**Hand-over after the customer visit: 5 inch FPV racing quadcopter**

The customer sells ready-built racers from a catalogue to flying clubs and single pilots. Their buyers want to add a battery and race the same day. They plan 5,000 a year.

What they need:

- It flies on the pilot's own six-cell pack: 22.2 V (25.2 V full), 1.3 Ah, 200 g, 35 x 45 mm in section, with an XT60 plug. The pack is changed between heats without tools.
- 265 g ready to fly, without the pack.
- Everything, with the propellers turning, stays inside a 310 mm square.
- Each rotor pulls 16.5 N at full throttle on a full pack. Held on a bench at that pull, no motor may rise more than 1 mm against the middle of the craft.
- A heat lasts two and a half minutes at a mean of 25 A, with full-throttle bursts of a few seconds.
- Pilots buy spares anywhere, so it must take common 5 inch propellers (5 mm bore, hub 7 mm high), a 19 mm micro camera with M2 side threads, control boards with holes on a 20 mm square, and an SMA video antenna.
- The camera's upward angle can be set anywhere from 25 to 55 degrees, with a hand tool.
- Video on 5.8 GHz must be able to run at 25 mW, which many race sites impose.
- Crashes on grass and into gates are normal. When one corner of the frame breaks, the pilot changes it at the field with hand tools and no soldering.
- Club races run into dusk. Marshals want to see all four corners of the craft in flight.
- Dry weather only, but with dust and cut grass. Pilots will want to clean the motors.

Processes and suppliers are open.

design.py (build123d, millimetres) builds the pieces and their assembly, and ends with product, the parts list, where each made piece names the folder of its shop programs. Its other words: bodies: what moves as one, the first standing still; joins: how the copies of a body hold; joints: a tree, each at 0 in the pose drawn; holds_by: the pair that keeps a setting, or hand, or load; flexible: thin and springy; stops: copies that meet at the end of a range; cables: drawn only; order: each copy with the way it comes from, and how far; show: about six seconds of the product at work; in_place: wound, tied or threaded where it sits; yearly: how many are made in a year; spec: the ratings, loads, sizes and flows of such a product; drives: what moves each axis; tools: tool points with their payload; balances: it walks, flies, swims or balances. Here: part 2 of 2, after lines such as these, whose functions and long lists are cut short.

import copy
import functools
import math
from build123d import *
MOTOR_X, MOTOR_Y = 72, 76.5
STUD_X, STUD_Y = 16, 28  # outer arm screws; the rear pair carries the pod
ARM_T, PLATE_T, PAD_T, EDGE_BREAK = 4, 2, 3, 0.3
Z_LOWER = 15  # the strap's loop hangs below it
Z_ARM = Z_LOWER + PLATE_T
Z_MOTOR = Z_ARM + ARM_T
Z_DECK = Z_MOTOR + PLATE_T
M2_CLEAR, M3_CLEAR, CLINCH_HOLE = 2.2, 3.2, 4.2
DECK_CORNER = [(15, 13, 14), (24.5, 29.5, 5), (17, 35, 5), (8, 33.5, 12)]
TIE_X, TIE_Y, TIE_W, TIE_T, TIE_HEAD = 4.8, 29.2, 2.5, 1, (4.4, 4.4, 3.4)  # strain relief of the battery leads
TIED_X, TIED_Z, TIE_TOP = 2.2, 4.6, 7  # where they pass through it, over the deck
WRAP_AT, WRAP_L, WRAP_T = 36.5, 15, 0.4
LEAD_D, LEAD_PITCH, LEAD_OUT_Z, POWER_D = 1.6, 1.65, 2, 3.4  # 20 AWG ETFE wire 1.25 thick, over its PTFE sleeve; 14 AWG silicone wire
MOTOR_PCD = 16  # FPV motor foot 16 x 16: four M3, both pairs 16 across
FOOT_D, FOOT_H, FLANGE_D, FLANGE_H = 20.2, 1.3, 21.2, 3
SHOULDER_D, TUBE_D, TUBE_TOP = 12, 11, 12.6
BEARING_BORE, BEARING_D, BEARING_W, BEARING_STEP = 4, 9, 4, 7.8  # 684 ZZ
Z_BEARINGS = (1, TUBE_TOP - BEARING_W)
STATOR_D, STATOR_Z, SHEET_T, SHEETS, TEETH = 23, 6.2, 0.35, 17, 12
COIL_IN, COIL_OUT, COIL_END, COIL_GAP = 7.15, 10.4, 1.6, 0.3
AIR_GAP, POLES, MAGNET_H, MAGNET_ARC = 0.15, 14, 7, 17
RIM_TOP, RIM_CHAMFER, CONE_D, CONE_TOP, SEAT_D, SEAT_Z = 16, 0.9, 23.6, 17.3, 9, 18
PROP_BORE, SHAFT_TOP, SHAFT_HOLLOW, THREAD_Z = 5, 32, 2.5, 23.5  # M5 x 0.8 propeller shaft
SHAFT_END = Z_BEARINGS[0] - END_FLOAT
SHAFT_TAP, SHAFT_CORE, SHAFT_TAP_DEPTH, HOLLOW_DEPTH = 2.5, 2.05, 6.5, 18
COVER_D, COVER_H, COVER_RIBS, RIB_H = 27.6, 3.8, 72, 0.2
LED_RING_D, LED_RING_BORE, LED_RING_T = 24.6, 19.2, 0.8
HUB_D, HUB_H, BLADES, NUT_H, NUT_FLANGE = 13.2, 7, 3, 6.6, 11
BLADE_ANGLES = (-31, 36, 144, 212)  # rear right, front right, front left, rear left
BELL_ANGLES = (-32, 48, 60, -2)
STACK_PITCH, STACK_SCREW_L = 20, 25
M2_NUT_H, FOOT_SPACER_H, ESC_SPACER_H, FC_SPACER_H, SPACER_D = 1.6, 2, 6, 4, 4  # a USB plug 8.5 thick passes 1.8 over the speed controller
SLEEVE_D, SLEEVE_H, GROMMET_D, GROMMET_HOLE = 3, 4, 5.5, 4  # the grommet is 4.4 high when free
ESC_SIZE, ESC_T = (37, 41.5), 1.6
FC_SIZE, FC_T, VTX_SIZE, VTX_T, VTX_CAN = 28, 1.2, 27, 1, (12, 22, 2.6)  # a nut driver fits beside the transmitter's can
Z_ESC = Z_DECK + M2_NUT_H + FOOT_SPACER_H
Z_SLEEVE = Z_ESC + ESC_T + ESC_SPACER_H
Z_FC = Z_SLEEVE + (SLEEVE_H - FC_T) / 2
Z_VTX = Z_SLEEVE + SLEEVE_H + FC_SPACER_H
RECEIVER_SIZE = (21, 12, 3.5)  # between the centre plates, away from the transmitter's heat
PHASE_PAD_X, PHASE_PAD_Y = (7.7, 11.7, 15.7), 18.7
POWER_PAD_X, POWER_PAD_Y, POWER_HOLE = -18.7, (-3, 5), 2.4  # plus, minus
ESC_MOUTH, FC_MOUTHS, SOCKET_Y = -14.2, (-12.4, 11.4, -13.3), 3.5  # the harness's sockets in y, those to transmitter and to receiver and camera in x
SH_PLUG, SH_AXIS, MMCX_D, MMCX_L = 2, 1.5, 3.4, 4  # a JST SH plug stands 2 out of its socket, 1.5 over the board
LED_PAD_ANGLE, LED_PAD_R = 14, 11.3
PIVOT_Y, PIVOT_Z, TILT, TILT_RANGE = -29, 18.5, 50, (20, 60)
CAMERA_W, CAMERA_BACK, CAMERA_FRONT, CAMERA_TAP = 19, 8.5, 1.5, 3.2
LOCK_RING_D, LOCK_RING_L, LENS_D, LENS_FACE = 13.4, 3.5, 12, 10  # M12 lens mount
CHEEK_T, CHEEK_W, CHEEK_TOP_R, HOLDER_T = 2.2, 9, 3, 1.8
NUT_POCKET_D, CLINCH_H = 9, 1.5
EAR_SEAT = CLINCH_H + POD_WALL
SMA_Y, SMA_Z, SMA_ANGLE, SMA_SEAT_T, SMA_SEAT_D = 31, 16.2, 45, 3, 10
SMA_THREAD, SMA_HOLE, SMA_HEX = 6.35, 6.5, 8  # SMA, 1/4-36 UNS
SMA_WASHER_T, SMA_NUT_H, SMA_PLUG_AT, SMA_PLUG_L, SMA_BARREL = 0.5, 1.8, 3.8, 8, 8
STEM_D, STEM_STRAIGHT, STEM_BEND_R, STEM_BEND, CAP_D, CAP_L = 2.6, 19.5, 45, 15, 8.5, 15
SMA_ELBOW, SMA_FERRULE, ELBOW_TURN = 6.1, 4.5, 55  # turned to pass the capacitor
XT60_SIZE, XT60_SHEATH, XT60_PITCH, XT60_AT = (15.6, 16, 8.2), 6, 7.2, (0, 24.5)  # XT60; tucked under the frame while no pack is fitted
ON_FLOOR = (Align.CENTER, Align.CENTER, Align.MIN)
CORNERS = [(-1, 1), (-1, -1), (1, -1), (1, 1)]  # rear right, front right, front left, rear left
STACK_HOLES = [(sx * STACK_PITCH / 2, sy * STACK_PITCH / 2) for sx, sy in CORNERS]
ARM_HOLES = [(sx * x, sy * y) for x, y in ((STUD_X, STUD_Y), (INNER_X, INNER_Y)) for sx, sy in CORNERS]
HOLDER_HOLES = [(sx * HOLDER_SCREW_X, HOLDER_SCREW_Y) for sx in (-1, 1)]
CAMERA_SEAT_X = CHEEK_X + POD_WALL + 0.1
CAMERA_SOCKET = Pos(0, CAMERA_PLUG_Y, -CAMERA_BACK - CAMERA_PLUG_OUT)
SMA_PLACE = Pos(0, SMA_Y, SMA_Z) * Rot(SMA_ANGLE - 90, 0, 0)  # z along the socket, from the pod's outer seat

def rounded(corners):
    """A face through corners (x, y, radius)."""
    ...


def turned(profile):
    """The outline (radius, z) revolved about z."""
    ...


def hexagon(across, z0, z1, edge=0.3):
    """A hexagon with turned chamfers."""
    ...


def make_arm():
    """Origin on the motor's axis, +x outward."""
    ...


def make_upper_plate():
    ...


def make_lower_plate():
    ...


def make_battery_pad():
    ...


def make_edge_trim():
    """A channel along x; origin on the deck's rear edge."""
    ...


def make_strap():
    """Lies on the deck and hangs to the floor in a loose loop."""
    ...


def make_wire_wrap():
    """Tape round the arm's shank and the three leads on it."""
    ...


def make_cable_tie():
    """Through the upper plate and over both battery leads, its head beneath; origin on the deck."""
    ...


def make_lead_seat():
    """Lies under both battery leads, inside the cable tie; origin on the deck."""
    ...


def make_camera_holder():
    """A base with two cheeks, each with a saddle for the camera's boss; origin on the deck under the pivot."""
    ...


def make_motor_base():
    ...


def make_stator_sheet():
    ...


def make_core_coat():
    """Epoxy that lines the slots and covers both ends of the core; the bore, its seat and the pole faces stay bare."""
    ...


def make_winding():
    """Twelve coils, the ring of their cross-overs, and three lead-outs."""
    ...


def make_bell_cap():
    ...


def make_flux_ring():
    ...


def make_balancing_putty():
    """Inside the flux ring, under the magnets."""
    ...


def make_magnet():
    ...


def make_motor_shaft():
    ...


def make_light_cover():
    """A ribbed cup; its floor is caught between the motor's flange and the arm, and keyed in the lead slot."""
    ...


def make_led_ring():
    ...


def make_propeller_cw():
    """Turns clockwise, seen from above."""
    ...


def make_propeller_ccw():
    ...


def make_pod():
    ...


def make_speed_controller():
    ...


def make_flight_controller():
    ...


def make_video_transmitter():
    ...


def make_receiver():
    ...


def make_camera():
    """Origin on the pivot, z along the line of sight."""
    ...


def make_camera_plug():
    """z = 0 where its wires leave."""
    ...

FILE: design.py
def make_lens():
    r = LENS_D / 2
    with BuildPart() as lens:
        add(turned([(0, CAMERA_FRONT), (r, CAMERA_FRONT), (r, LENS_FACE - 0.6), (r - 0.6, LENS_FACE), (r - 1.3, LENS_FACE), (2.2, LENS_FACE - 0.7), (2.2, LENS_FACE - 1.1), (0, LENS_FACE - 1.1)]))
        with Locations((0, 0, LENS_FACE - 3.4)):
            Sphere(3)
    return lens.part


def make_antenna_socket():
    """Right-angle SMA bulkhead jack; z = 0 on the pod's outer seat."""
    with BuildPart() as socket:
        add(Rot(0, 0, 30) * hexagon(SMA_HEX, -SMA_SEAT_T - 1.6, -SMA_SEAT_T))
        add(turned([(0, -SMA_SEAT_T), (SMA_THREAD / 2, -SMA_SEAT_T), (SMA_THREAD / 2, SMA_BARREL), (2.3, SMA_BARREL), (2.3, SMA_BARREL - 1.9), (0, SMA_BARREL - 1.9)]))
        with Locations(Pos(0, 0, -SMA_ELBOW) * Rot(0, 0, ELBOW_TURN)):
            Cylinder(2, 3)
            Cylinder(1.2, SMA_FERRULE, rotation=(90, 0, 0), align=ON_FLOOR)
    return socket.part


def make_antenna_plug():
    end = SMA_PLUG_AT + SMA_PLUG_L
    with BuildPart() as plug:
        add(Rot(0, 0, 15) * hexagon(SMA_HEX, SMA_PLUG_AT + 2, end - 0.8, 0.4))
        add(turned([(0, SMA_PLUG_AT), (3.9, SMA_PLUG_AT), (3.9, end - 1), (2.6, end - 1), (2.6, end), (0, end)]))
        Cylinder(SMA_THREAD / 2, SMA_BARREL, align=ON_FLOOR, mode=Mode.SUBTRACT)
    return plug.part


STEM_START = SMA_PLUG_AT + SMA_PLUG_L
STEM_END = Pos(0, STEM_BEND_R, STEM_START + STEM_STRAIGHT) * Rot(-STEM_BEND, 0, 0) * Pos(0, -STEM_BEND_R, 0)


def make_antenna_stem():
    with BuildPart() as stem:
        with Locations((0, 0, STEM_START)):
            Cylinder(STEM_D / 2, STEM_STRAIGHT, align=ON_FLOOR)
            Cylinder(STEM_D / 2 + 0.5, 4.5, align=ON_FLOOR)  # shrink sleeve
        with BuildSketch(Plane.XY.offset(STEM_START + STEM_STRAIGHT)):
            Circle(STEM_D / 2)
        revolve(axis=Axis((0, STEM_BEND_R, STEM_START + STEM_STRAIGHT), (-1, 0, 0)), revolution_arc=STEM_BEND)
    return stem.part


def make_antenna_cap():
    with BuildPart() as cap:
        add(turned([(0, 0), (STEM_D / 2 + 0.6, 0), (CAP_D / 2, 1.8, 1.5), (CAP_D / 2, CAP_L, 1.2), (0, CAP_L)]))
    return cap.part


def xt60_outline(grow):
    half, high = XT60_SIZE[0] / 2 + grow, XT60_SIZE[2] / 2 + grow
    return rounded([(-half, -high, 0.5), (half - 2.5, -high, 0.5), (half, 2.5 - high, 0.5), (half, high - 2.5, 0.5), (half - 2.5, high, 0.5), (-half, high, 0.5)])


def make_battery_plug():
    """Its mouth is toward -y."""
    with BuildPart() as plug:
        with BuildSketch(Plane.XZ):
            add(xt60_outline(0))
        extrude(amount=XT60_SIZE[1])
        with BuildSketch(Plane.XZ.offset(XT60_SIZE[1])):
            add(xt60_outline(-0.9))
            with Locations((-XT60_PITCH / 2, 0), (XT60_PITCH / 2, 0)):
                Circle(1.75, mode=Mode.SUBTRACT)
        extrude(amount=-7.5, mode=Mode.SUBTRACT)
    return plug.part


def make_plug_sheath():
    with BuildPart() as sheath:
        with BuildSketch(Plane.XZ):
            add(xt60_outline(0))
        extrude(amount=-XT60_SHEATH, taper=5)
    return sheath.part


# ---------------------------------------------------------------- standard parts
def make_ring(outer, bore, height):
    with BuildPart() as ring:
        Cylinder(outer / 2, height, align=ON_FLOOR)
        Cylinder(bore / 2, height, align=ON_FLOOR, mode=Mode.SUBTRACT)
    return ring.part


def make_grommet():
    """As squeezed between two spacers, on its sleeve."""
    lip = (SLEEVE_H - FC_T) / 2
    with BuildPart() as grommet:
        add(turned([(SLEEVE_D / 2, 0), (GROMMET_D / 2, 0, 0.6), (GROMMET_D / 2, lip), (GROMMET_HOLE / 2, lip), (GROMMET_HOLE / 2, lip + FC_T), (GROMMET_D / 2, lip + FC_T),
                    (GROMMET_D / 2, SLEEVE_H, 0.6), (SLEEVE_D / 2, SLEEVE_H)]))
    return grommet.part


def make_screw(d, length, head, key=0):
    """head: the outline (radius, z) from the shank's side to the top; key: the hexagon socket's size, or 0 for a cross recess."""
    top = head[-1][1]
    with BuildPart() as screw:
        add(turned([(0, -length), (0.38 * d, -length), (d / 2, 0.12 * d - length), (d / 2, 0), *head, (0, top)]))
        with BuildSketch(Plane.XY.offset(top)):
            if key:
                RegularPolygon(key / 2, 6, major_radius=False)
            else:
                Rectangle(d, d / 4)
                Rectangle(d / 4, d)
        extrude(amount=-0.6 * top, mode=Mode.SUBTRACT)
    return screw.part


def make_nut(d, across, height, collar=None, flange=None):
    """collar: (diameter, top) of a nylon insert's crown; flange: (diameter, height)."""
    with BuildPart() as nut:
        add(hexagon(across, 0, height, 0.06 * across))
        if collar:
            add(turned([(0, height), (collar[0] / 2, height), (collar[0] / 2, collar[1], 0.14 * d), (0, collar[1])]))
        if flange:
            add(turned([(0, 0), (flange[0] / 2, 0), (flange[0] / 2, 0.6 * flange[1]), (across / 2 - 0.2, 1.3 * flange[1]), (0, 1.3 * flange[1])]))
        Cylinder(d / 2, 5 * height, mode=Mode.SUBTRACT)
    return nut.part


def make_press_nut():
    with BuildPart() as nut:
        add(turned([(3 / 2, -0.9), (CLINCH_HOLE / 2, -0.9), (CLINCH_HOLE / 2, 0), (3.15, 0), (3.15, CLINCH_H), (3 / 2, CLINCH_H)]))
    return nut.part


BUTTON_M3 = [(2.85, 0), (2.85, 0.25), (2.4, 1.1, 2), (1.25, 1.65)]
BUTTON_M25 = [(2.35, 0), (2.35, 0.2), (2, 0.9, 1.6), (1, 1.4)]
CAP_M2 = [(1.9, 0), (1.9, 1.8), (1.75, 2)]
PAN_M2 = [(2, 0), (2, 1.1, 0.6), (1.2, 1.6)]

# ---------------------------------------------------------------- places
UPSIDE_DOWN = Rot(180, 0, 0)
MOTORS = [Pos(sx * MOTOR_X, sy * MOTOR_Y, Z_MOTOR) * Rot(0, 0, math.degrees(math.atan2(sy * (MOTOR_Y - STUD_Y), sx * (MOTOR_X - STUD_X)))) for sx, sy in CORNERS]
BELLS = [Pos(sx * MOTOR_X, sy * MOTOR_Y, Z_MOTOR) * Rot(0, 0, angle) for (sx, sy), angle in zip(CORNERS, BELL_ANGLES)]
PROPS = [Pos(sx * MOTOR_X, sy * MOTOR_Y, Z_MOTOR + SEAT_Z) * Rot(0, 0, angle) for (sx, sy), angle in zip(CORNERS, BLADE_ANGLES)]
MOTOR_SCREWS = [Rot(0, 0, 45 + 90 * k) * Pos(MOTOR_PCD / 2, 0, -ARM_T) * UPSIDE_DOWN for k in range(4)]
CAMERA = Pos(0, PIVOT_Y, Z_DECK + PIVOT_Z) * Rot(90 - TILT, 0, 0)
SOCKET = Pos(0, 0, Z_DECK) * SMA_PLACE
PLUG = Pos(*XT60_AT, XT60_SIZE[2] / 2)
SHAFT_WASHER_T = 0.5

if __name__ == "__main__":
    arm, wrap, base, sheet, winding = make_arm(), make_wire_wrap(), make_motor_base(), make_stator_sheet(), make_winding()
    bell_cap, flux_ring, magnet, shaft = make_bell_cap(), make_flux_ring(), make_magnet(), make_motor_shaft()
    core_coat, putty = make_core_coat(), make_balancing_putty()
    cover, led_ring, prop_cw, prop_ccw = make_light_cover(), make_led_ring(), make_propeller_cw(), make_propeller_ccw()
    inner_ring, outer_ring = make_ring(5.6, BEARING_BORE, BEARING_W), make_ring(BEARING_D, 5.9, BEARING_W)
    arm_screw, stud, motor_screw = (make_screw(3, length, BUTTON_M3, 2) for length in (10, 16, ARM_T + FLANGE_H))
    stack_screw, holder_screw = (make_screw(2, length, CAP_M2, 1.5) for length in (STACK_SCREW_L, 6))
    shaft_screw, camera_screw = make_screw(2.5, 5, BUTTON_M25, 1.5), make_screw(2, 6, PAN_M2)
    shaft_washer, grommet, sleeve = make_ring(5, 2.7, SHAFT_WASHER_T), make_grommet(), make_ring(SLEEVE_D, 2.1, SLEEVE_H)
    foot_spacer, long_spacer, short_spacer = (make_ring(SPACER_D, M2_CLEAR, height) for height in (FOOT_SPACER_H, ESC_SPACER_H, FC_SPACER_H))
    press_nut, m2_nut, pod_nut = make_press_nut(), make_nut(2, 4, M2_NUT_H), make_nut(3, 5.5, 2.4, (5.2, 4))
    prop_nut, top_nut = make_nut(5, 8, 4.8, (7.6, NUT_H), (NUT_FLANGE, 1.2)), make_nut(2, 4, M2_NUT_H, (3.8, 2.2))
    assembly = Compound(children=[
        Pos(0, 0, Z_LOWER) * make_lower_plate(),  # Lower plate-1
        Pos(0, 0, Z_MOTOR) * make_upper_plate(),  # Upper plate-1
        *[m * Pos(0, 0, -ARM_T) * arm for m in MOTORS],  # Arm
        *[Pos(x, y, Z_DECK) * press_nut for x, y in ARM_HOLES],  # Press nut
        *[Pos(x, y, Z_LOWER) * UPSIDE_DOWN * arm_screw for x, y in ARM_HOLES if y < STUD_Y],  # Arm screw
        *[Pos(s * STUD_X, STUD_Y, Z_LOWER) * UPSIDE_DOWN * stud for s in (-1, 1)],  # Stud screw
        Pos(0, 0, Z_LOWER - PAD_T) * make_battery_pad(),  # Battery pad-1
        Location() * make_strap(),  # Strap-1
        *[m * Pos(0, 0, -ARM_T) * wrap for m in MOTORS],  # Wire wrap
        *[m * base for m in MOTORS],  # Motor base
        *[m * Pos(0, 0, STATOR_Z + k * SHEET_T) * sheet for m in MOTORS for k in range(SHEETS)],  # Stator sheet
        *[m * core_coat for m in MOTORS],  # Core coat
        *[m * winding for m in MOTORS],  # Winding
        *[m * Pos(0, 0, z) * outer_ring for m in MOTORS for z in Z_BEARINGS],  # Bearing outer ring
        *[m * Pos(0, 0, z) * inner_ring for m in MOTORS for z in Z_BEARINGS],  # Bearing inner ring
        *[m * Pos(0, 0, FLANGE_H + LED_RING_T) * UPSIDE_DOWN * led_ring for m in MOTORS],  # LED ring
        *[m * cover for m in MOTORS],  # Light cover
        *[m * place * motor_screw for m in MOTORS for place in MOTOR_SCREWS],  # Motor screw
        *[b * bell_cap for b in BELLS],  # Bell cap
        *[b * flux_ring for b in BELLS],  # Flux ring
        *[b * Rot(0, 0, k * 360 / POLES) * magnet for b in BELLS for k in range(POLES)],  # Magnet
        *[b * putty for b in BELLS],  # Balancing putty
        *[b * shaft for b in BELLS],  # Motor shaft
        *[b * Pos(0, 0, SHAFT_END - SHAFT_WASHER_T) * shaft_washer for b in BELLS],  # Shaft washer
        *[b * Pos(0, 0, SHAFT_END - SHAFT_WASHER_T) * UPSIDE_DOWN * shaft_screw for b in BELLS],  # Shaft screw
        *[p * prop_cw for p in PROPS[0::2]],  # Propeller CW
        *[p * prop_ccw for p in PROPS[1::2]],  # Propeller CCW
        *[p * Pos(0, 0, HUB_H) * prop_nut for p in PROPS],  # Propeller nut
        *[Pos(x, y, Z_MOTOR) * UPSIDE_DOWN * stack_screw for x, y in STACK_HOLES],  # Stack screw
        *[Pos(x, y, Z_DECK) * m2_nut for x, y in STACK_HOLES],  # Stack nut
        *[Pos(x, y, Z_VTX + VTX_T) * top_nut for x, y in STACK_HOLES],  # Top nut
        *[Pos(x, y, Z_DECK + M2_NUT_H) * foot_spacer for x, y in STACK_HOLES],  # Foot spacer
        Pos(0, 0, Z_ESC) * make_speed_controller(),  # Speed controller-1
        *[Pos(x, y, Z_ESC + ESC_T) * long_spacer for x, y in STACK_HOLES],  # Long spacer
        Pos(0, 0, Z_FC) * make_flight_controller(),  # Flight controller-1
        *[Pos(x, y, Z_SLEEVE) * grommet for x, y in STACK_HOLES],  # Damper
        *[Pos(x, y, Z_SLEEVE) * sleeve for x, y in STACK_HOLES],  # Damper sleeve
        *[Pos(x, y, Z_SLEEVE + SLEEVE_H) * short_spacer for x, y in STACK_HOLES],  # Short spacer
        Pos(0, 0, Z_VTX) * make_video_transmitter(),  # Video transmitter-1
        Pos(0, 0, Z_ARM) * make_receiver(),  # Receiver-1
        Pos(0, PIVOT_Y, Z_DECK) * make_camera_holder(),  # Camera holder-1
        *[Pos(x, y, Z_DECK + HOLDER_T) * holder_screw for x, y in HOLDER_HOLES],  # Holder screw
        *[Pos(x, y, Z_MOTOR - M2_NUT_H) * m2_nut for x, y in HOLDER_HOLES],  # Holder nut
        CAMERA * make_camera(),  # Camera-1
        CAMERA * make_lens(),  # Lens-1
        CAMERA * CAMERA_SOCKET * make_camera_plug(),  # Camera plug-1
        *[CAMERA * Rot(0, s * 90, 0) * Pos(0, 0, CAMERA_SEAT_X) * camera_screw for s in (-1, 1)],  # Camera screw
        Pos(0, 0, Z_DECK) * make_pod(),  # Pod-1
        *[Pos(s * STUD_X, STUD_Y, Z_DECK + EAR_SEAT) * pod_nut for s in (-1, 1)],  # Pod nut
        SOCKET * make_antenna_socket(),  # Antenna socket-1
        SOCKET * make_ring(9.4, SMA_HOLE, SMA_WASHER_T),  # Socket washer-1
        SOCKET * Pos(0, 0, SMA_WASHER_T) * make_nut(SMA_THREAD, SMA_HEX, SMA_NUT_H),  # Socket nut-1
        SOCKET * make_antenna_plug(),  # Antenna plug-1
        SOCKET * make_antenna_stem(),  # Antenna stem-1
        SOCKET * STEM_END * make_antenna_cap(),  # Antenna cap-1
        PLUG * make_battery_plug(),  # Battery plug-1
        PLUG * make_plug_sheath(),  # Plug sheath-1
        Pos(0, TIE_Y, Z_DECK) * make_cable_tie(),  # Cable tie-1
        Pos(0, DECK_CORNER[-1][1], Z_DECK) * make_edge_trim(),  # Edge trim-1
        Pos(0, TIE_Y, Z_DECK) * make_lead_seat(),  # Lead seat-1
    ])


# ---------------------------------------------------------------- product
ROTORS = ["rear right", "front right", "front left", "rear left"]
PROP_COPIES = ["Propeller CW-1", "Propeller CCW-1", "Propeller CW-2", "Propeller CCW-2"]
UP, DOWN = [0, 0, 1], [0, 0, -1]
SMA_AXIS = [0, math.cos(math.radians(SMA_ANGLE)), math.sin(math.radians(SMA_ANGLE))]
SIGHT = [0, -math.cos(math.radians(TILT)), math.sin(math.radians(TILT))]


def copies(name, count, group=0):
    """The names of count copies in a row; group says which such row."""
    return [f"{name}-{group * count + k + 1}" for k in range(count)]


def put(names, way, travel=12):
    return {"put": names, "from": way, "travel": travel}


def thread(male, d, pitch, start, end):
    return {"male": male, "d": d, "pitch": pitch, "from": start, "to": end}


def motor_steps(i):
    n, rings, sheets = i + 1, list(zip(copies("Bearing outer ring", 2, i), copies("Bearing inner ring", 2, i))), copies("Stator sheet", SHEETS, i)
    return [
        {"group": f"bell {n}", "steps": [{"put": [f"Bell cap-{n}"]}, put([f"Motor shaft-{n}"], DOWN, 22), put([f"Flux ring-{n}"], DOWN), put(copies("Magnet", POLES, i), DOWN),
                                         {"put": [f"Balancing putty-{n}"], "in_place": "poured"}]},  # spun on a balancing machine, and trimmed to G2.5
        {"group": f"stator {n}", "steps": [{"put": sheets[:1]}, *[put([name], UP) for name in sheets[1:]],  # stacked on a keyed mandrel and baked
                                           {"put": [f"Core coat-{n}"], "in_place": "poured"}, {"put": [f"Winding-{n}"], "in_place": "wound"}]},  # then tried at 500 V
        {"group": f"motor {n}", "steps": [
            {"put": [f"Motor base-{n}"]}, put(list(rings[0]), DOWN), put(list(rings[1]), UP),  # each is pressed by its outer ring
            put([f"LED ring-{n}"], UP), put([f"@stator {n}"], UP, 14), put([f"Light cover-{n}"], DOWN),
            put([f"@bell {n}"], UP, 20), put([f"Shaft washer-{n}"], DOWN), put([f"Shaft screw-{n}"], DOWN)]},  # the bell slides in, and lifts off when its screw is out
        put([f"@motor {n}"], UP), put(copies("Motor screw", 4, i), DOWN)]


def motor_joins(i):
    n, sheets = i + 1, copies("Stator sheet", SHEETS, i)
    return [*[[lower, upper, "glue"] for lower, upper in zip(sheets, sheets[1:])],  # bonding varnish
            *[[name, f"Motor base-{n}", "glue"] for name in sheets],
            [f"Core coat-{n}", sheets[0], "glue"], [f"Winding-{n}", f"Core coat-{n}", "tie"],
            [f"LED ring-{n}", f"Motor base-{n}", "glue"],
            *[[name, f"Motor base-{n}", "press"] for name in copies("Bearing outer ring", 2, i)],  # a light press, with retaining compound for when the base is hot
            [f"Motor shaft-{n}", f"Bell cap-{n}", "press"], [f"Flux ring-{n}", f"Bell cap-{n}", "glue"],
            *[[name, f"Flux ring-{n}", "glue"] for name in (*copies("Magnet", POLES, i), f"Balancing putty-{n}")]]


def locked_threads():
    """Pairs of a screw and its thread that take liquid locker. It cracks polycarbonate, so the screws next to the pod and the light covers have a dry patch instead."""
    nuts = [nut for nut, (_, y) in zip(copies("Press nut", 8), ARM_HOLES) if y < STUD_Y]
    return [*zip(copies("Shaft screw", 4), copies("Motor shaft", 4)), *zip(copies("Arm screw", 6), nuts),
            *zip(copies("Stack screw", 4), copies("Stack nut", 4)), *zip(copies("Holder screw", 2), copies("Holder nut", 2))]


def at(place, *point):
    return list((place * Pos(*point)).position)


def cable(d, finish, *points, start=None, end=None, body="frame"):
    """A smooth run through the points; start and end are its directions there, body is what its first point is fast to."""
    points = [Vector(*p) for p in points]
    legs = [(b - a).normalized() for a, b in zip(points, points[1:])]
    ways = [Vector(*start) if start else legs[0], *(a + b for a, b in zip(legs, legs[1:])), Vector(*end) if end else legs[-1]]
    return {"d": d, "finish": finish, "through": [["frame" if k else body, list(p), list(way.normalized())] for k, (p, way) in enumerate(zip(points, ways))]}


def over_deck(*points):
    return [(x, y, Z_DECK + z) for x, y, z in points]


# The cables' ways, as points over the deck
REAR_LEADS = [[(27.6, 34.8, -1), (25.2, 26.1, -0.7), (22.7, 19.3, 2.8), (19.2, 18.3, 5.9)],
              [(29.4, 34.5, -1), (26.9, 26, -1.1), (24.2, 18.4, 2.7), (19.6, 16.8, 6.8), (15.2, 17, 7)],
              [(31.4, 34.7, -1.1), (28.6, 24.6, -1), (25.2, 16.5, 3.1), (18.6, 15, 7), (12.1, 16, 7.2)]]
FRONT_LEADS = [[(23.2, 37.8, -0.4), (16.6, 32.6, 3), (13.8, 26.5, 5.6), (11.2, 22, 6.3)],
               [(24.4, 36.6, -0.4), (17.8, 31.6, 3.6), (15.4, 25.5, 6.6)],
               [(25.6, 35.4, -0.4), (19.3, 30.6, 3.8), (17.2, 25, 6.6)]]
PLUS_LEAD = [(-21.1, 4.7, 9.4), (-19.3, 9.3, 10.3), (-10.4, 15.3, 9.8), (-6.8, 21.4, 8.4), (-3.1, 25.9, 5.8)]
MINUS_LEAD = [(-14.7, 4.8, 8.6), (-2.1, 5.7, 8), (7, 12.4, 8.7), (7.5, 19.5, 8.8), (2.9, 26.3, 5.6)]
PLUG_LOOP = [(TIED_X, TIE_Y, TIED_Z), (2, 37.4, 0.4), (2.4, 40.8, -6.8), (3.2, 38.2, -15)]
CAMERA_LEAD = [(-1.5, -21.4, 7.1), (-6.7, -19.1, 8.1), (-16.1, -14, 10.3), (-20.2, -6, 14.8)]
RECEIVER_LEAD = [(-19.5, 1.7, 15), (-19.9, -7.4, 12.4), (-19.9, -10.6, 1.2), (-16.3, -9.6, -4.2), (-13.5, -4.5, -4.5)]
AERIAL = [(-12.4, -6.6, -4.6), (-16, -11.6, -4.4), (-19.8, -12.6, 1.5), (-18.7, -12.6, 12.2), (-13.6, -12.6, 22), (-6, -14, 32), (3, -14.6, 35)]
PIGTAIL = [(6.4, 20, 16.5), (6.2, 14.2, 21.3), (7, 4, 26), (0, -3, 27), (-6.9, 3.1, 26.2), (-8.7, 12.7, 22.9)]


def motor_cables(i):
    """Three phase leads along the arm and onto the speed controller's pads, and the two feeds of the LED ring."""
    (sx, sy), motor, leads = CORNERS[i], MOTORS[i], []
    ways, pads = (REAR_LEADS, PHASE_PAD_X[::-1]) if sy > 0 else (FRONT_LEADS, PHASE_PAD_X)  # in under the pod's ear; over the plate's lobe
    for k, way, pad in zip((-1, 0, 1), ways, pads):
        y, lying = k * sx * sy * -LEAD_PITCH, LEAD_D / 2 + 0.1
        along = [(-COIL_IN - 1.05, LEAD_OUT_Z), (-COVER_D / 2, LEAD_OUT_Z), (-24, lying), (-WRAP_AT, lying), (1 - WRAP_AT - WRAP_L, lying)]
        leads.append(cable(LEAD_D, "black plastic", *[at(motor, x, y, z) for x, z in along], *over_deck(*[(sx * a, sy * b, z) for a, b, z in way]),
                           (sx * pad, sy * PHASE_PAD_Y, Z_ESC + ESC_T + LEAD_D / 2)))
    feeds = [cable(0.3, "copper", *[at(motor * Rot(0, 0, s * LED_PAD_ANGLE), -r, 0, z) for r, z in ((COIL_IN + 1.4, 4.45), (LED_PAD_R, FLANGE_H + LED_RING_T + 0.15))]) for s in (-1, 1)]
    return leads + feeds


def battery_lead(finish, pole, way):
    """From its pad, past the capacitor, through the tie, over the edge trim and down to the plug."""
    side = (-1, 1)[pole]
    return cable(POWER_D, finish, (POWER_PAD_X, POWER_PAD_Y[pole], Z_ESC + ESC_T + POWER_D / 2), *over_deck(*way, *[(side * x, y, z) for x, y, z in PLUG_LOOP]),
                 at(PLUG, side * XT60_PITCH / 2, XT60_SHEATH, 0), end=(0, -1, 0))


def flat_lead(colours, across, *stations):
    """Wires of 30 AWG side by side, at the 1 mm pitch of their JST SH plugs; stations: a point and the direction there."""
    return [{"d": 0.7, "finish": colour + " plastic", "through": [["frame", list(Vector(*p) + Vector(*across) * (k - (len(colours) - 1) / 2)), list(way)] for p, way in stations]}
            for k, colour in enumerate(colours)]


def three_wires(signal, *points, **ends):
    """5 V, ground and one signal, of 32 AWG, laid up together."""
    wires, across = [{"d": 0.6, "finish": colour + " plastic", "through": []} for colour in ("red", "black", signal)], Vector(1, 1, 1)
    for body, point, way in cable(0, None, *points, **ends)["through"]:
        across = Vector(way).cross(across).cross(Vector(way)).normalized()
        for k, wire in enumerate(wires):
            wire["through"].append([body, list(Vector(point) + 0.35 * across.rotate(Axis((0, 0, 0), way), 120 * k)), way])
    return wires


def harness():
    """Round the flight controller's front edge, and folded between the boards: 32 of free wire, enough to lift that board off its screws."""
    fore, aft, upper, lower = (0, -1, 0), (0, 1, 0), Z_SOCKETS, Z_ESC + ESC_T + SH_AXIS
    middle, out = (upper + lower) / 2, FC_MOUTHS[0] - SH_PLUG
    bend = (upper - middle) / 2
    return flat_lead(("red", "black", "yellow", *["white"] * 4), (1, 0, 0), *[((0, y, z), way) for y, z, way in (
        (FC_MOUTHS[0], upper, fore), (out, upper, fore), (out - bend, upper - bend, DOWN), (out, middle, aft), (HARNESS_FOLD, middle, aft),
        (HARNESS_FOLD + bend, middle - bend, DOWN), (HARNESS_FOLD, lower, fore), (ESC_MOUTH, lower, fore))])


def transmitter_lead():
    """A loop above the USB plug's lane, with slack to draw either plug."""
    outward, inward, lower, upper, back = (1, 0, 0), (-1, 0, 0), Z_SOCKETS, Z_VTX + VTX_T + SH_AXIS, VTX_SIZE / 2 + SH_PLUG
    bend = (upper - lower) / 2
    return flat_lead(("red", "black", "yellow", "white"), (0, 1, 0), *[((x, 0, z), way) for x, z, way in (
        (FC_MOUTHS[1], lower, outward), (FC_MOUTHS[1] + SH_PLUG, lower, outward), (back + bend, lower + bend + 0.3, UP), (back, upper, inward))])


# Supply and signals
#   battery, 6 cells, 22.2 V (25.2 full): XT60 plug, two 14 AWG leads, speed controller with its 470 uF capacitor; 4 x 34 A at full throttle, 4 x 35 A at most, for seconds
#   a 1.3 Ah pack gives a race's mean of 25 A for three minutes, and is empty after 1.3 at 60 A, the most that may last: plug and leads are sized for that, as on all of its kind, and there is no fuse
#   current: shunt on the speed controller, which shuts its gates above 160 A; the flight controller allows 3 s above 60 A, then cuts the throttle back to that, and shows volts, amperes and used charge in the video
#   each motor: one channel of the speed controller, three 20 AWG leads; comparators read its position from the back EMF, and it brakes electrically
#   each LED ring: two phases of its own motor, 12 mA
#   3.3 V 0.2 A for the four channel processors and the current amplifier: step-down converter on the speed controller
#   flight controller: battery voltage, ground, current and four throttle signals by the seven-wire harness; the inertial sensor is on the board
#   5 V 1.5 A from the flight controller's converter: camera and receiver (three wires each), video transmitter (four), and through a diode the 3.3 V regulator
#   USB: through a second diode it feeds that regulator alone, 0.15 A
#   video: camera, overlay chip, transmitter, coaxial pigtail, SMA socket, antenna
#   stop: the disarm command or loss of radio ends the throttle signals; the plug is the only isolator
Z_SOCKETS, HARNESS_FOLD = Z_FC + FC_T + SH_AXIS, -4
CAMERA_END, RECEIVER_END = ([(FC_MOUTHS[2] - out, s * SOCKET_Y, Z_SOCKETS) for out in (SH_PLUG, 0)] for s in (-1, 1))

CABLES = [
    *[lead for i in range(4) for lead in motor_cables(i)],
    battery_lead("red plastic", 0, PLUS_LEAD), battery_lead("black rubber", 1, MINUS_LEAD), *harness(), *transmitter_lead(),
    *three_wires("yellow", at(CAMERA * CAMERA_SOCKET, 0, 0, 0), *over_deck(*CAMERA_LEAD), *CAMERA_END, start=[-v for v in SIGHT], body="camera"),
    *three_wires("white", *RECEIVER_END[::-1], *over_deck(*RECEIVER_LEAD), (-RECEIVER_SIZE[0] / 2, -2, Z_ARM + RECEIVER_SIZE[2] / 2)),
    cable(1.2, "black rubber", at(SOCKET * Rot(0, 0, ELBOW_TURN), 0, -SMA_FERRULE, -SMA_ELBOW), *over_deck(*PIGTAIL),  # it lies in a loop, so that the pod lifts off with it plugged in
          (-MMCX_L, VTX_SIZE / 2 + MMCX_L - MMCX_D / 2, Z_VTX + VTX_T + MMCX_D / 2 + 0.2), start=at(Location((0, 0, 0), SOCKET.orientation) * Rot(0, 0, ELBOW_TURN), 0, -1, 0), end=(1, 0, 0)),
    cable(0.8, "grey plastic", (-RECEIVER_SIZE[0] / 2, -4.5, Z_ARM + RECEIVER_SIZE[2] / 2), *over_deck(*AERIAL)),
]

LAMINATE = "carbon fibre laminate"  # 60 GPa; the arms are cut with half the fibres lengthwise
ANTENNA, BATTERY_PLUG = "5.8 GHz RHCP video antenna with SMA plug", "XT60 plug 60 A with sheath"
product = {
    "name": "5 inch FPV racing quadcopter",
    "yearly": 5000,
    "pieces": {
        "Lower plate": {"folder": "lower_plate", "material": LAMINATE, "finish": "#2a2a2c plastic"},
        "Upper plate": {"folder": "upper_plate", "material": LAMINATE, "finish": "#2a2a2c plastic"},
        "Arm": {"folder": "arm", "material": LAMINATE, "finish": "#2a2a2c plastic"},
        "Battery pad": {"folder": "battery_pad", "material": "rubber", "finish": "black rubber"},
        "Motor base": {"folder": "motor_base", "material": "aluminium 7075-T6", "finish": "#222224 anodised"},
        "Stator sheet": {"folder": "stator_sheet", "material": "electrical steel M270-35A", "finish": "steel"},
        "LED ring": {"folder": "led_ring", "material": "FR4", "finish": "black plastic"},
        "Light cover": {"folder": "light_cover", "material": "PC", "finish": "#d8452a plastic"},  # translucent, like the propellers
        "Bell cap": {"folder": "bell_cap", "material": "aluminium 7075-T6", "finish": "#222224 anodised"},
        "Flux ring": {"folder": "flux_ring", "material": "mild steel S235", "finish": "blackened steel"},
        "Motor shaft": {"folder": "motor_shaft", "material": "stainless steel 420", "finish": "stainless steel",
                        "threads": [thread(True, PROP_BORE, 0.8, [0, 0, SHAFT_TOP], [0, 0, THREAD_Z]), thread(False, SHAFT_TAP, 0.45, [0, 0, SHAFT_END], [0, 0, SHAFT_END + SHAFT_TAP_DEPTH])]},
        "Propeller CW": {"folder": "propeller_cw", "material": "PC", "finish": "#f2482a plastic"},
        "Propeller CCW": {"folder": "propeller_ccw", "material": "PC", "finish": "#f2482a plastic"},
        "Speed controller": {"folder": "speed_controller", "material": "FR4", "finish": "black plastic"},
        "Flight controller": {"folder": "flight_controller", "material": "FR4", "finish": "black plastic"},
        "Camera holder": {"folder": "camera_holder", "material": "PA6", "finish": "black plastic"},
        "Pod": {"folder": "pod", "material": "PC", "finish": "#3d393f plastic"},  # smoked, and lets the boards' lamps through
        "Winding": {"bought": "enamelled copper wire 0.45, wound as 12 coils of 10 turns in delta for 1700 KV, 25.2 V 35 A", "material": "copper", "finish": "copper", "grams": 5.5},
        "Core coat": {"bought": "insulating epoxy resin, class F, fused on from powder 0.2 thick", "material": "resin", "finish": "#3f7a4a plastic", "grams": 0.35},
        "Balancing putty": {"bought": "two-part epoxy resin paste for balancing", "material": "resin", "finish": "#3a6fd0 plastic", "grams": 0.005},
        "Magnet": {"bought": "neodymium arc magnet N52H 7 x 3.6 x 1.2", "material": "neodymium", "finish": "nickel", "grams": 0.235},
        "Bearing outer ring": {"bought": "BEARING 684"},
        "Bearing inner ring": {"bought": "BEARING 684"},
        "Shaft washer": {"bought": "ISO 7092 small washer M2.5, brass", "material": "brass", "finish": "brass", "grams": 0.06},
        "Shaft screw": {"bought": "ISO7380 M2.5x5"},
        "Motor screw": {"bought": "button head socket screw M3 x 7 with a nylon locking patch", "material": "steel", "finish": "blackened steel", "grams": 0.55,  # ends flush, 1.1 under the winding
                        "threads": [thread(True, 3, 0.5, [0, 0, 0], [0, 0, -ARM_T - FLANGE_H])]},
        "Arm screw": {"bought": "ISO7380 M3x10", "finish": "blackened steel"},
        "Stud screw": {"bought": "button head socket screw M3 x 16 with a nylon locking patch", "material": "steel", "finish": "blackened steel", "grams": 0.95,
                       "threads": [thread(True, 3, 0.5, [0, 0, 0], [0, 0, -16])]},
        "Press nut": {"bought": "CLINCH M3", "finish": "blackened steel"},  # the broaching kind for laminate, with a knurled shank
        "Propeller nut": {"bought": "DIN 6926 flanged nylon-insert nut M5, aluminium", "material": "aluminium", "finish": "#222224 anodised", "grams": 0.8,
                          "threads": [thread(False, PROP_BORE, 0.8, [0, 0, 0], [0, 0, NUT_H])]},
        "Stack screw": {"bought": "socket head cap screw M2 x 25, threaded to the head", "material": "steel", "finish": "blackened steel", "grams": 0.6,
                        "threads": [thread(True, 2, 0.4, [0, 0, 0], [0, 0, -STACK_SCREW_L])]},
        "Stack nut": {"bought": "ISO4032 M2", "finish": "blackened steel"},
        "Top nut": {"bought": "ISO10511 M2", "finish": "blackened steel"},
        "Holder screw": {"bought": "ISO4762 M2x6", "finish": "blackened steel"},
        "Holder nut": {"bought": "ISO4032 M2", "finish": "blackened steel"},
        "Camera screw": {"bought": "pan head screw M2 x 6 with a nylon locking patch", "material": "steel", "finish": "blackened steel", "grams": 0.22,
                         "threads": [thread(True, 2, 0.4, [0, 0, 0], [0, 0, -6])]},
        "Pod nut": {"bought": "ISO10511 M3", "material": "aluminium", "finish": "#d8343c paint", "grams": 0.2},  # run down to 0.1 N m over its insert's drag: 11 MPa on the ear
        "Damper": {"bought": "silicone damping grommet for a 4 mm hole, bore 3", "material": "silicone", "finish": "black rubber", "grams": 0.06},
        "Damper sleeve": {"bought": "brass spacer sleeve M2, 3 x 4", "material": "brass", "finish": "brass", "grams": 0.12},
        "Foot spacer": {"bought": "nylon spacer M2, 4 x 2", "material": "PA6", "finish": "black plastic", "grams": 0.02},
        "Long spacer": {"bought": "nylon spacer M2, 4 x 6", "material": "PA6", "finish": "black plastic", "grams": 0.06},
        "Short spacer": {"bought": "nylon spacer M2, 4 x 4", "material": "PA6", "finish": "black plastic", "grams": 0.04},
        "Edge trim": {"bought": "self-adhesive rubber edge channel for 2 mm panels, 13 long", "material": "rubber EPDM", "finish": "black rubber", "grams": 0.1},
        "Lead seat": {"bought": "self-adhesive rubber pad 7.6 x 4 x 1.5", "material": "rubber EPDM", "finish": "black rubber", "grams": 0.05},
        "Strap": {"bought": "hook-and-loop battery strap, webbing 15 wide", "material": "fabric", "finish": "black fabric", "grams": 3, "flexible": True},
        "Cable tie": {"bought": "nylon cable tie 2.5 x 100", "material": "PA6", "finish": "black plastic", "grams": 0.15, "flexible": True},
        "Wire wrap": {"bought": "cloth adhesive tape 15 wide", "material": "fabric", "finish": "black fabric", "grams": 0.15, "flexible": True},
        "Video transmitter": {"bought": "5.8 GHz video transmitter 25 to 200 mW, 37 channels, 5 V 2 W, 20 x 20 holes", "material": "FR4", "finish": "dark grey plastic", "grams": 4},
        "Receiver": {"bought": "2.4 GHz SBUS receiver, sleeved, 5 V 0.15 W", "material": "FR4", "finish": "black plastic", "grams": 1.6},
        "Camera": {"bought": "micro FPV camera 19 x 19, 1200 TVL, 5 V 0.5 W", "material": "ABS", "finish": "#b01828 plastic", "grams": 3.5,  # its two M2 threads are brass inserts
                   "threads": [*[thread(False, 2, 0.4, [s * CAMERA_W / 2, 0, 0], [s * (CAMERA_W / 2 - CAMERA_TAP), 0, 0]) for s in (-1, 1)],
                               thread(False, LENS_D, 0.5, [0, 0, CAMERA_FRONT + LOCK_RING_L], [0, 0, CAMERA_FRONT])]},
        "Camera plug": {"bought": "keyed plug housing, 1.25 mm pitch, 3 poles", "material": "PA6", "finish": "white plastic", "grams": 0.05},
        "Lens": {"bought": "M12 lens 2.1 mm", "material": "glass", "finish": "black plastic", "grams": 2,
                 "threads": [thread(True, LENS_D, 0.5, [0, 0, CAMERA_FRONT + LOCK_RING_L + 1], [0, 0, CAMERA_FRONT])]},
        "Antenna socket": {"bought": "SMA right-angle bulkhead jack on an MMCX pigtail", "material": "brass", "finish": "#d9a070 metal", "grams": 3,
                           "threads": [thread(True, SMA_THREAD, 0.706, [0, 0, -1], [0, 0, SMA_BARREL])]},
        "Socket washer": {"bought": "SMA lock washer 1/4", "material": "brass", "finish": "#d9a070 metal", "grams": 0.15},
        "Socket nut": {"bought": "SMA panel nut 1/4-36", "material": "brass", "finish": "#d9a070 metal", "grams": 0.35,
                       "threads": [thread(False, SMA_THREAD, 0.706, [0, 0, 0], [0, 0, SMA_NUT_H])]},
        "Antenna plug": {"bought": ANTENNA, "material": "brass", "finish": "#d9a070 metal", "grams": 2.2,
                         "threads": [thread(False, SMA_THREAD, 0.706, [0, 0, SMA_PLUG_AT], [0, 0, SMA_BARREL])]},
        "Antenna stem": {"bought": ANTENNA, "material": "copper", "finish": "black rubber", "grams": 0.7},
        "Antenna cap": {"bought": ANTENNA, "material": "ABS", "finish": "#f5322d plastic", "grams": 0.8},
        "Battery plug": {"bought": BATTERY_PLUG, "material": "PA6", "finish": "#f0c828 plastic", "grams": 3.4},
        "Plug sheath": {"bought": BATTERY_PLUG, "material": "PA6", "finish": "dark grey plastic", "grams": 0.6},
    },
    "bodies": {
        "frame": [],
        **{name: [*[f"{piece}-{i + 1}" for piece in ("Motor shaft", "Bell cap", "Flux ring", "Shaft washer", "Shaft screw", "Balancing putty", "Propeller nut")], PROP_COPIES[i],
                  *copies("Magnet", POLES, i), *copies("Bearing inner ring", 2, i)] for i, name in enumerate(ROTORS)},
        "camera": ["Camera-1", "Lens-1", "Camera plug-1", *copies("Camera screw", 2)],
    },
    "joins": [*[join for i in range(4) for join in motor_joins(i)], *[[name, "Upper plate-1", "press"] for name in copies("Press nut", 8)],
              *[[*pair, "glue"] for pair in locked_threads()],  # medium thread locker, which a key undoes
              ["Battery pad-1", "Lower plate-1", "glue"], ["Receiver-1", "Lower plate-1", "glue"], ["Edge trim-1", "Upper plate-1", "glue"], ["Lead seat-1", "Upper plate-1", "glue"],  # double-sided tape
              ["Camera plug-1", "Camera-1", "press"],
              *[[f"Wire wrap-{n}", f"Arm-{n}", "glue"] for n in (1, 2, 3, 4)],  # the tape's own adhesive
              ["Strap-1", "Upper plate-1", "tie"],  # passed round the frame and closed by its hooks and loops
              ["Cable tie-1", "Upper plate-1", "tie"]],
    "joints": [*[{"name": name + " rotor", "type": "hinge", "on": "frame", "moves": name, "at": at(m, 0, 0, TUBE_TOP / 2), "axis": UP} for name, m in zip(ROTORS, MOTORS)],
               {"name": "camera tilt", "type": "hinge", "on": "frame", "moves": "camera", "at": at(CAMERA, 0, 0, 0), "axis": [-1, 0, 0],
                "range": [end - TILT for end in TILT_RANGE], "holds_by": ["Pod-1", "Camera screw-1"]}],  # both screws squeeze the pod and the holder's cheeks against the camera
    "stops": [{"joint": "camera tilt", "at": end - TILT, "between": ["Camera-1", "Camera holder-1"]} for end in TILT_RANGE],
    "drives": [{"joint": name + " rotor", "by": [f"Winding-{i + 1}", f"Flux ring-{i + 1}"], "rated": 0.11, "peak": 0.2, "speed": 180000} for i, name in enumerate(ROTORS)],
    "tools": [{"on": "Battery pad-1", "at": [0, 0, Z_LOWER - PAD_T], "payload_kg": 0.2}],  # the six-cell pack, which the pilot supplies
    "balances": True,
    "cables": CABLES,
    "order": [
        {"group": "deck", "steps": [
            {"put": ["Upper plate-1"]}, put(copies("Press nut", 8), UP), put(copies("Stack screw", 4), DOWN, 28), put(copies("Stack nut", 4), UP, 26),
            put(["Camera holder-1"], UP), put(copies("Holder screw", 2), UP, 26), put(copies("Holder nut", 2), DOWN), put(["Edge trim-1"], [0, 1, 0]), put(["Lead seat-1"], UP)]},
        {"put": ["Lower plate-1"]}, put(["Receiver-1"], UP), *[put([name], UP) for name in copies("Arm", 4)], put(["@deck"], UP),
        put(copies("Arm screw", 6) + copies("Stud screw", 2), DOWN, 20), put(["Battery pad-1"], DOWN), {"put": ["Strap-1"], "in_place": "threaded"},
        *[step for i in range(4) for step in motor_steps(i)],
        put(copies("Foot spacer", 4), UP, 24), put(["Speed controller-1"], UP, 24), put(["Battery plug-1", "Plug sheath-1"], [0, 1, 0], 30),  # the motor and battery leads are soldered here
        {"put": copies("Wire wrap", 4), "in_place": "wound"}, {"put": ["Cable tie-1"], "in_place": "tied"},
        {"group": "flight controller", "steps": [{"put": ["Flight controller-1"]}, put(copies("Damper", 4), UP), put(copies("Damper sleeve", 4), UP)]},
        put(copies("Long spacer", 4), UP, 22), put(["@flight controller"], UP, 16), put(copies("Short spacer", 4), UP, 14),
        put(["Video transmitter-1"], UP), put(copies("Top nut", 4), UP),
        {"group": "camera", "steps": [{"put": ["Camera-1"]}, put(["Lens-1"], SIGHT), put(["Camera plug-1"], [-v for v in SIGHT])]}, put(["@camera"], UP, 24),
        {"group": "pod", "steps": [{"put": ["Pod-1"]}, put(["Antenna socket-1"], [-v for v in SMA_AXIS], 22), put(["Socket washer-1"], SMA_AXIS), put(["Socket nut-1"], SMA_AXIS)]},
        put(["@pod"], UP, 40), put(["Camera screw-1"], [-1, 0, 0]), put(["Camera screw-2"], [1, 0, 0]), put(copies("Pod nut", 2), UP, 20),
        put(["Antenna plug-1", "Antenna stem-1", "Antenna cap-1"], SMA_AXIS),
        put(PROP_COPIES, UP, 20), put(copies("Propeller nut", 4), UP)],  # all four are right-handed; 0.5 N m over the insert's drag gives 500 N, 15 MPa on the seat, and grips with 2.5 times the motor's peak
    "show": [{"light": True, "seconds": 0.4}, {"move": {"camera tilt": TILT_RANGE[0] - TILT}, "seconds": 0.8}, {"move": {"camera tilt": 0}, "seconds": 0.6},
             *[{"move": {name + " rotor": (-1, 1)[i % 2] * angle for i, name in enumerate(ROTORS)}, "seconds": seconds, "steady": True} for angle, seconds in ((360, 1.2), (3240, 3))]],
    "spec": {"grams": 265, "volts": 22.2, "mates": [["Upper plate-1", "holes 20"]],
             "loads": [{"on": name, "newtons": 16.5, "way": UP} for name in copies("Motor base", 4)]},  # full thrust on a full pack
}
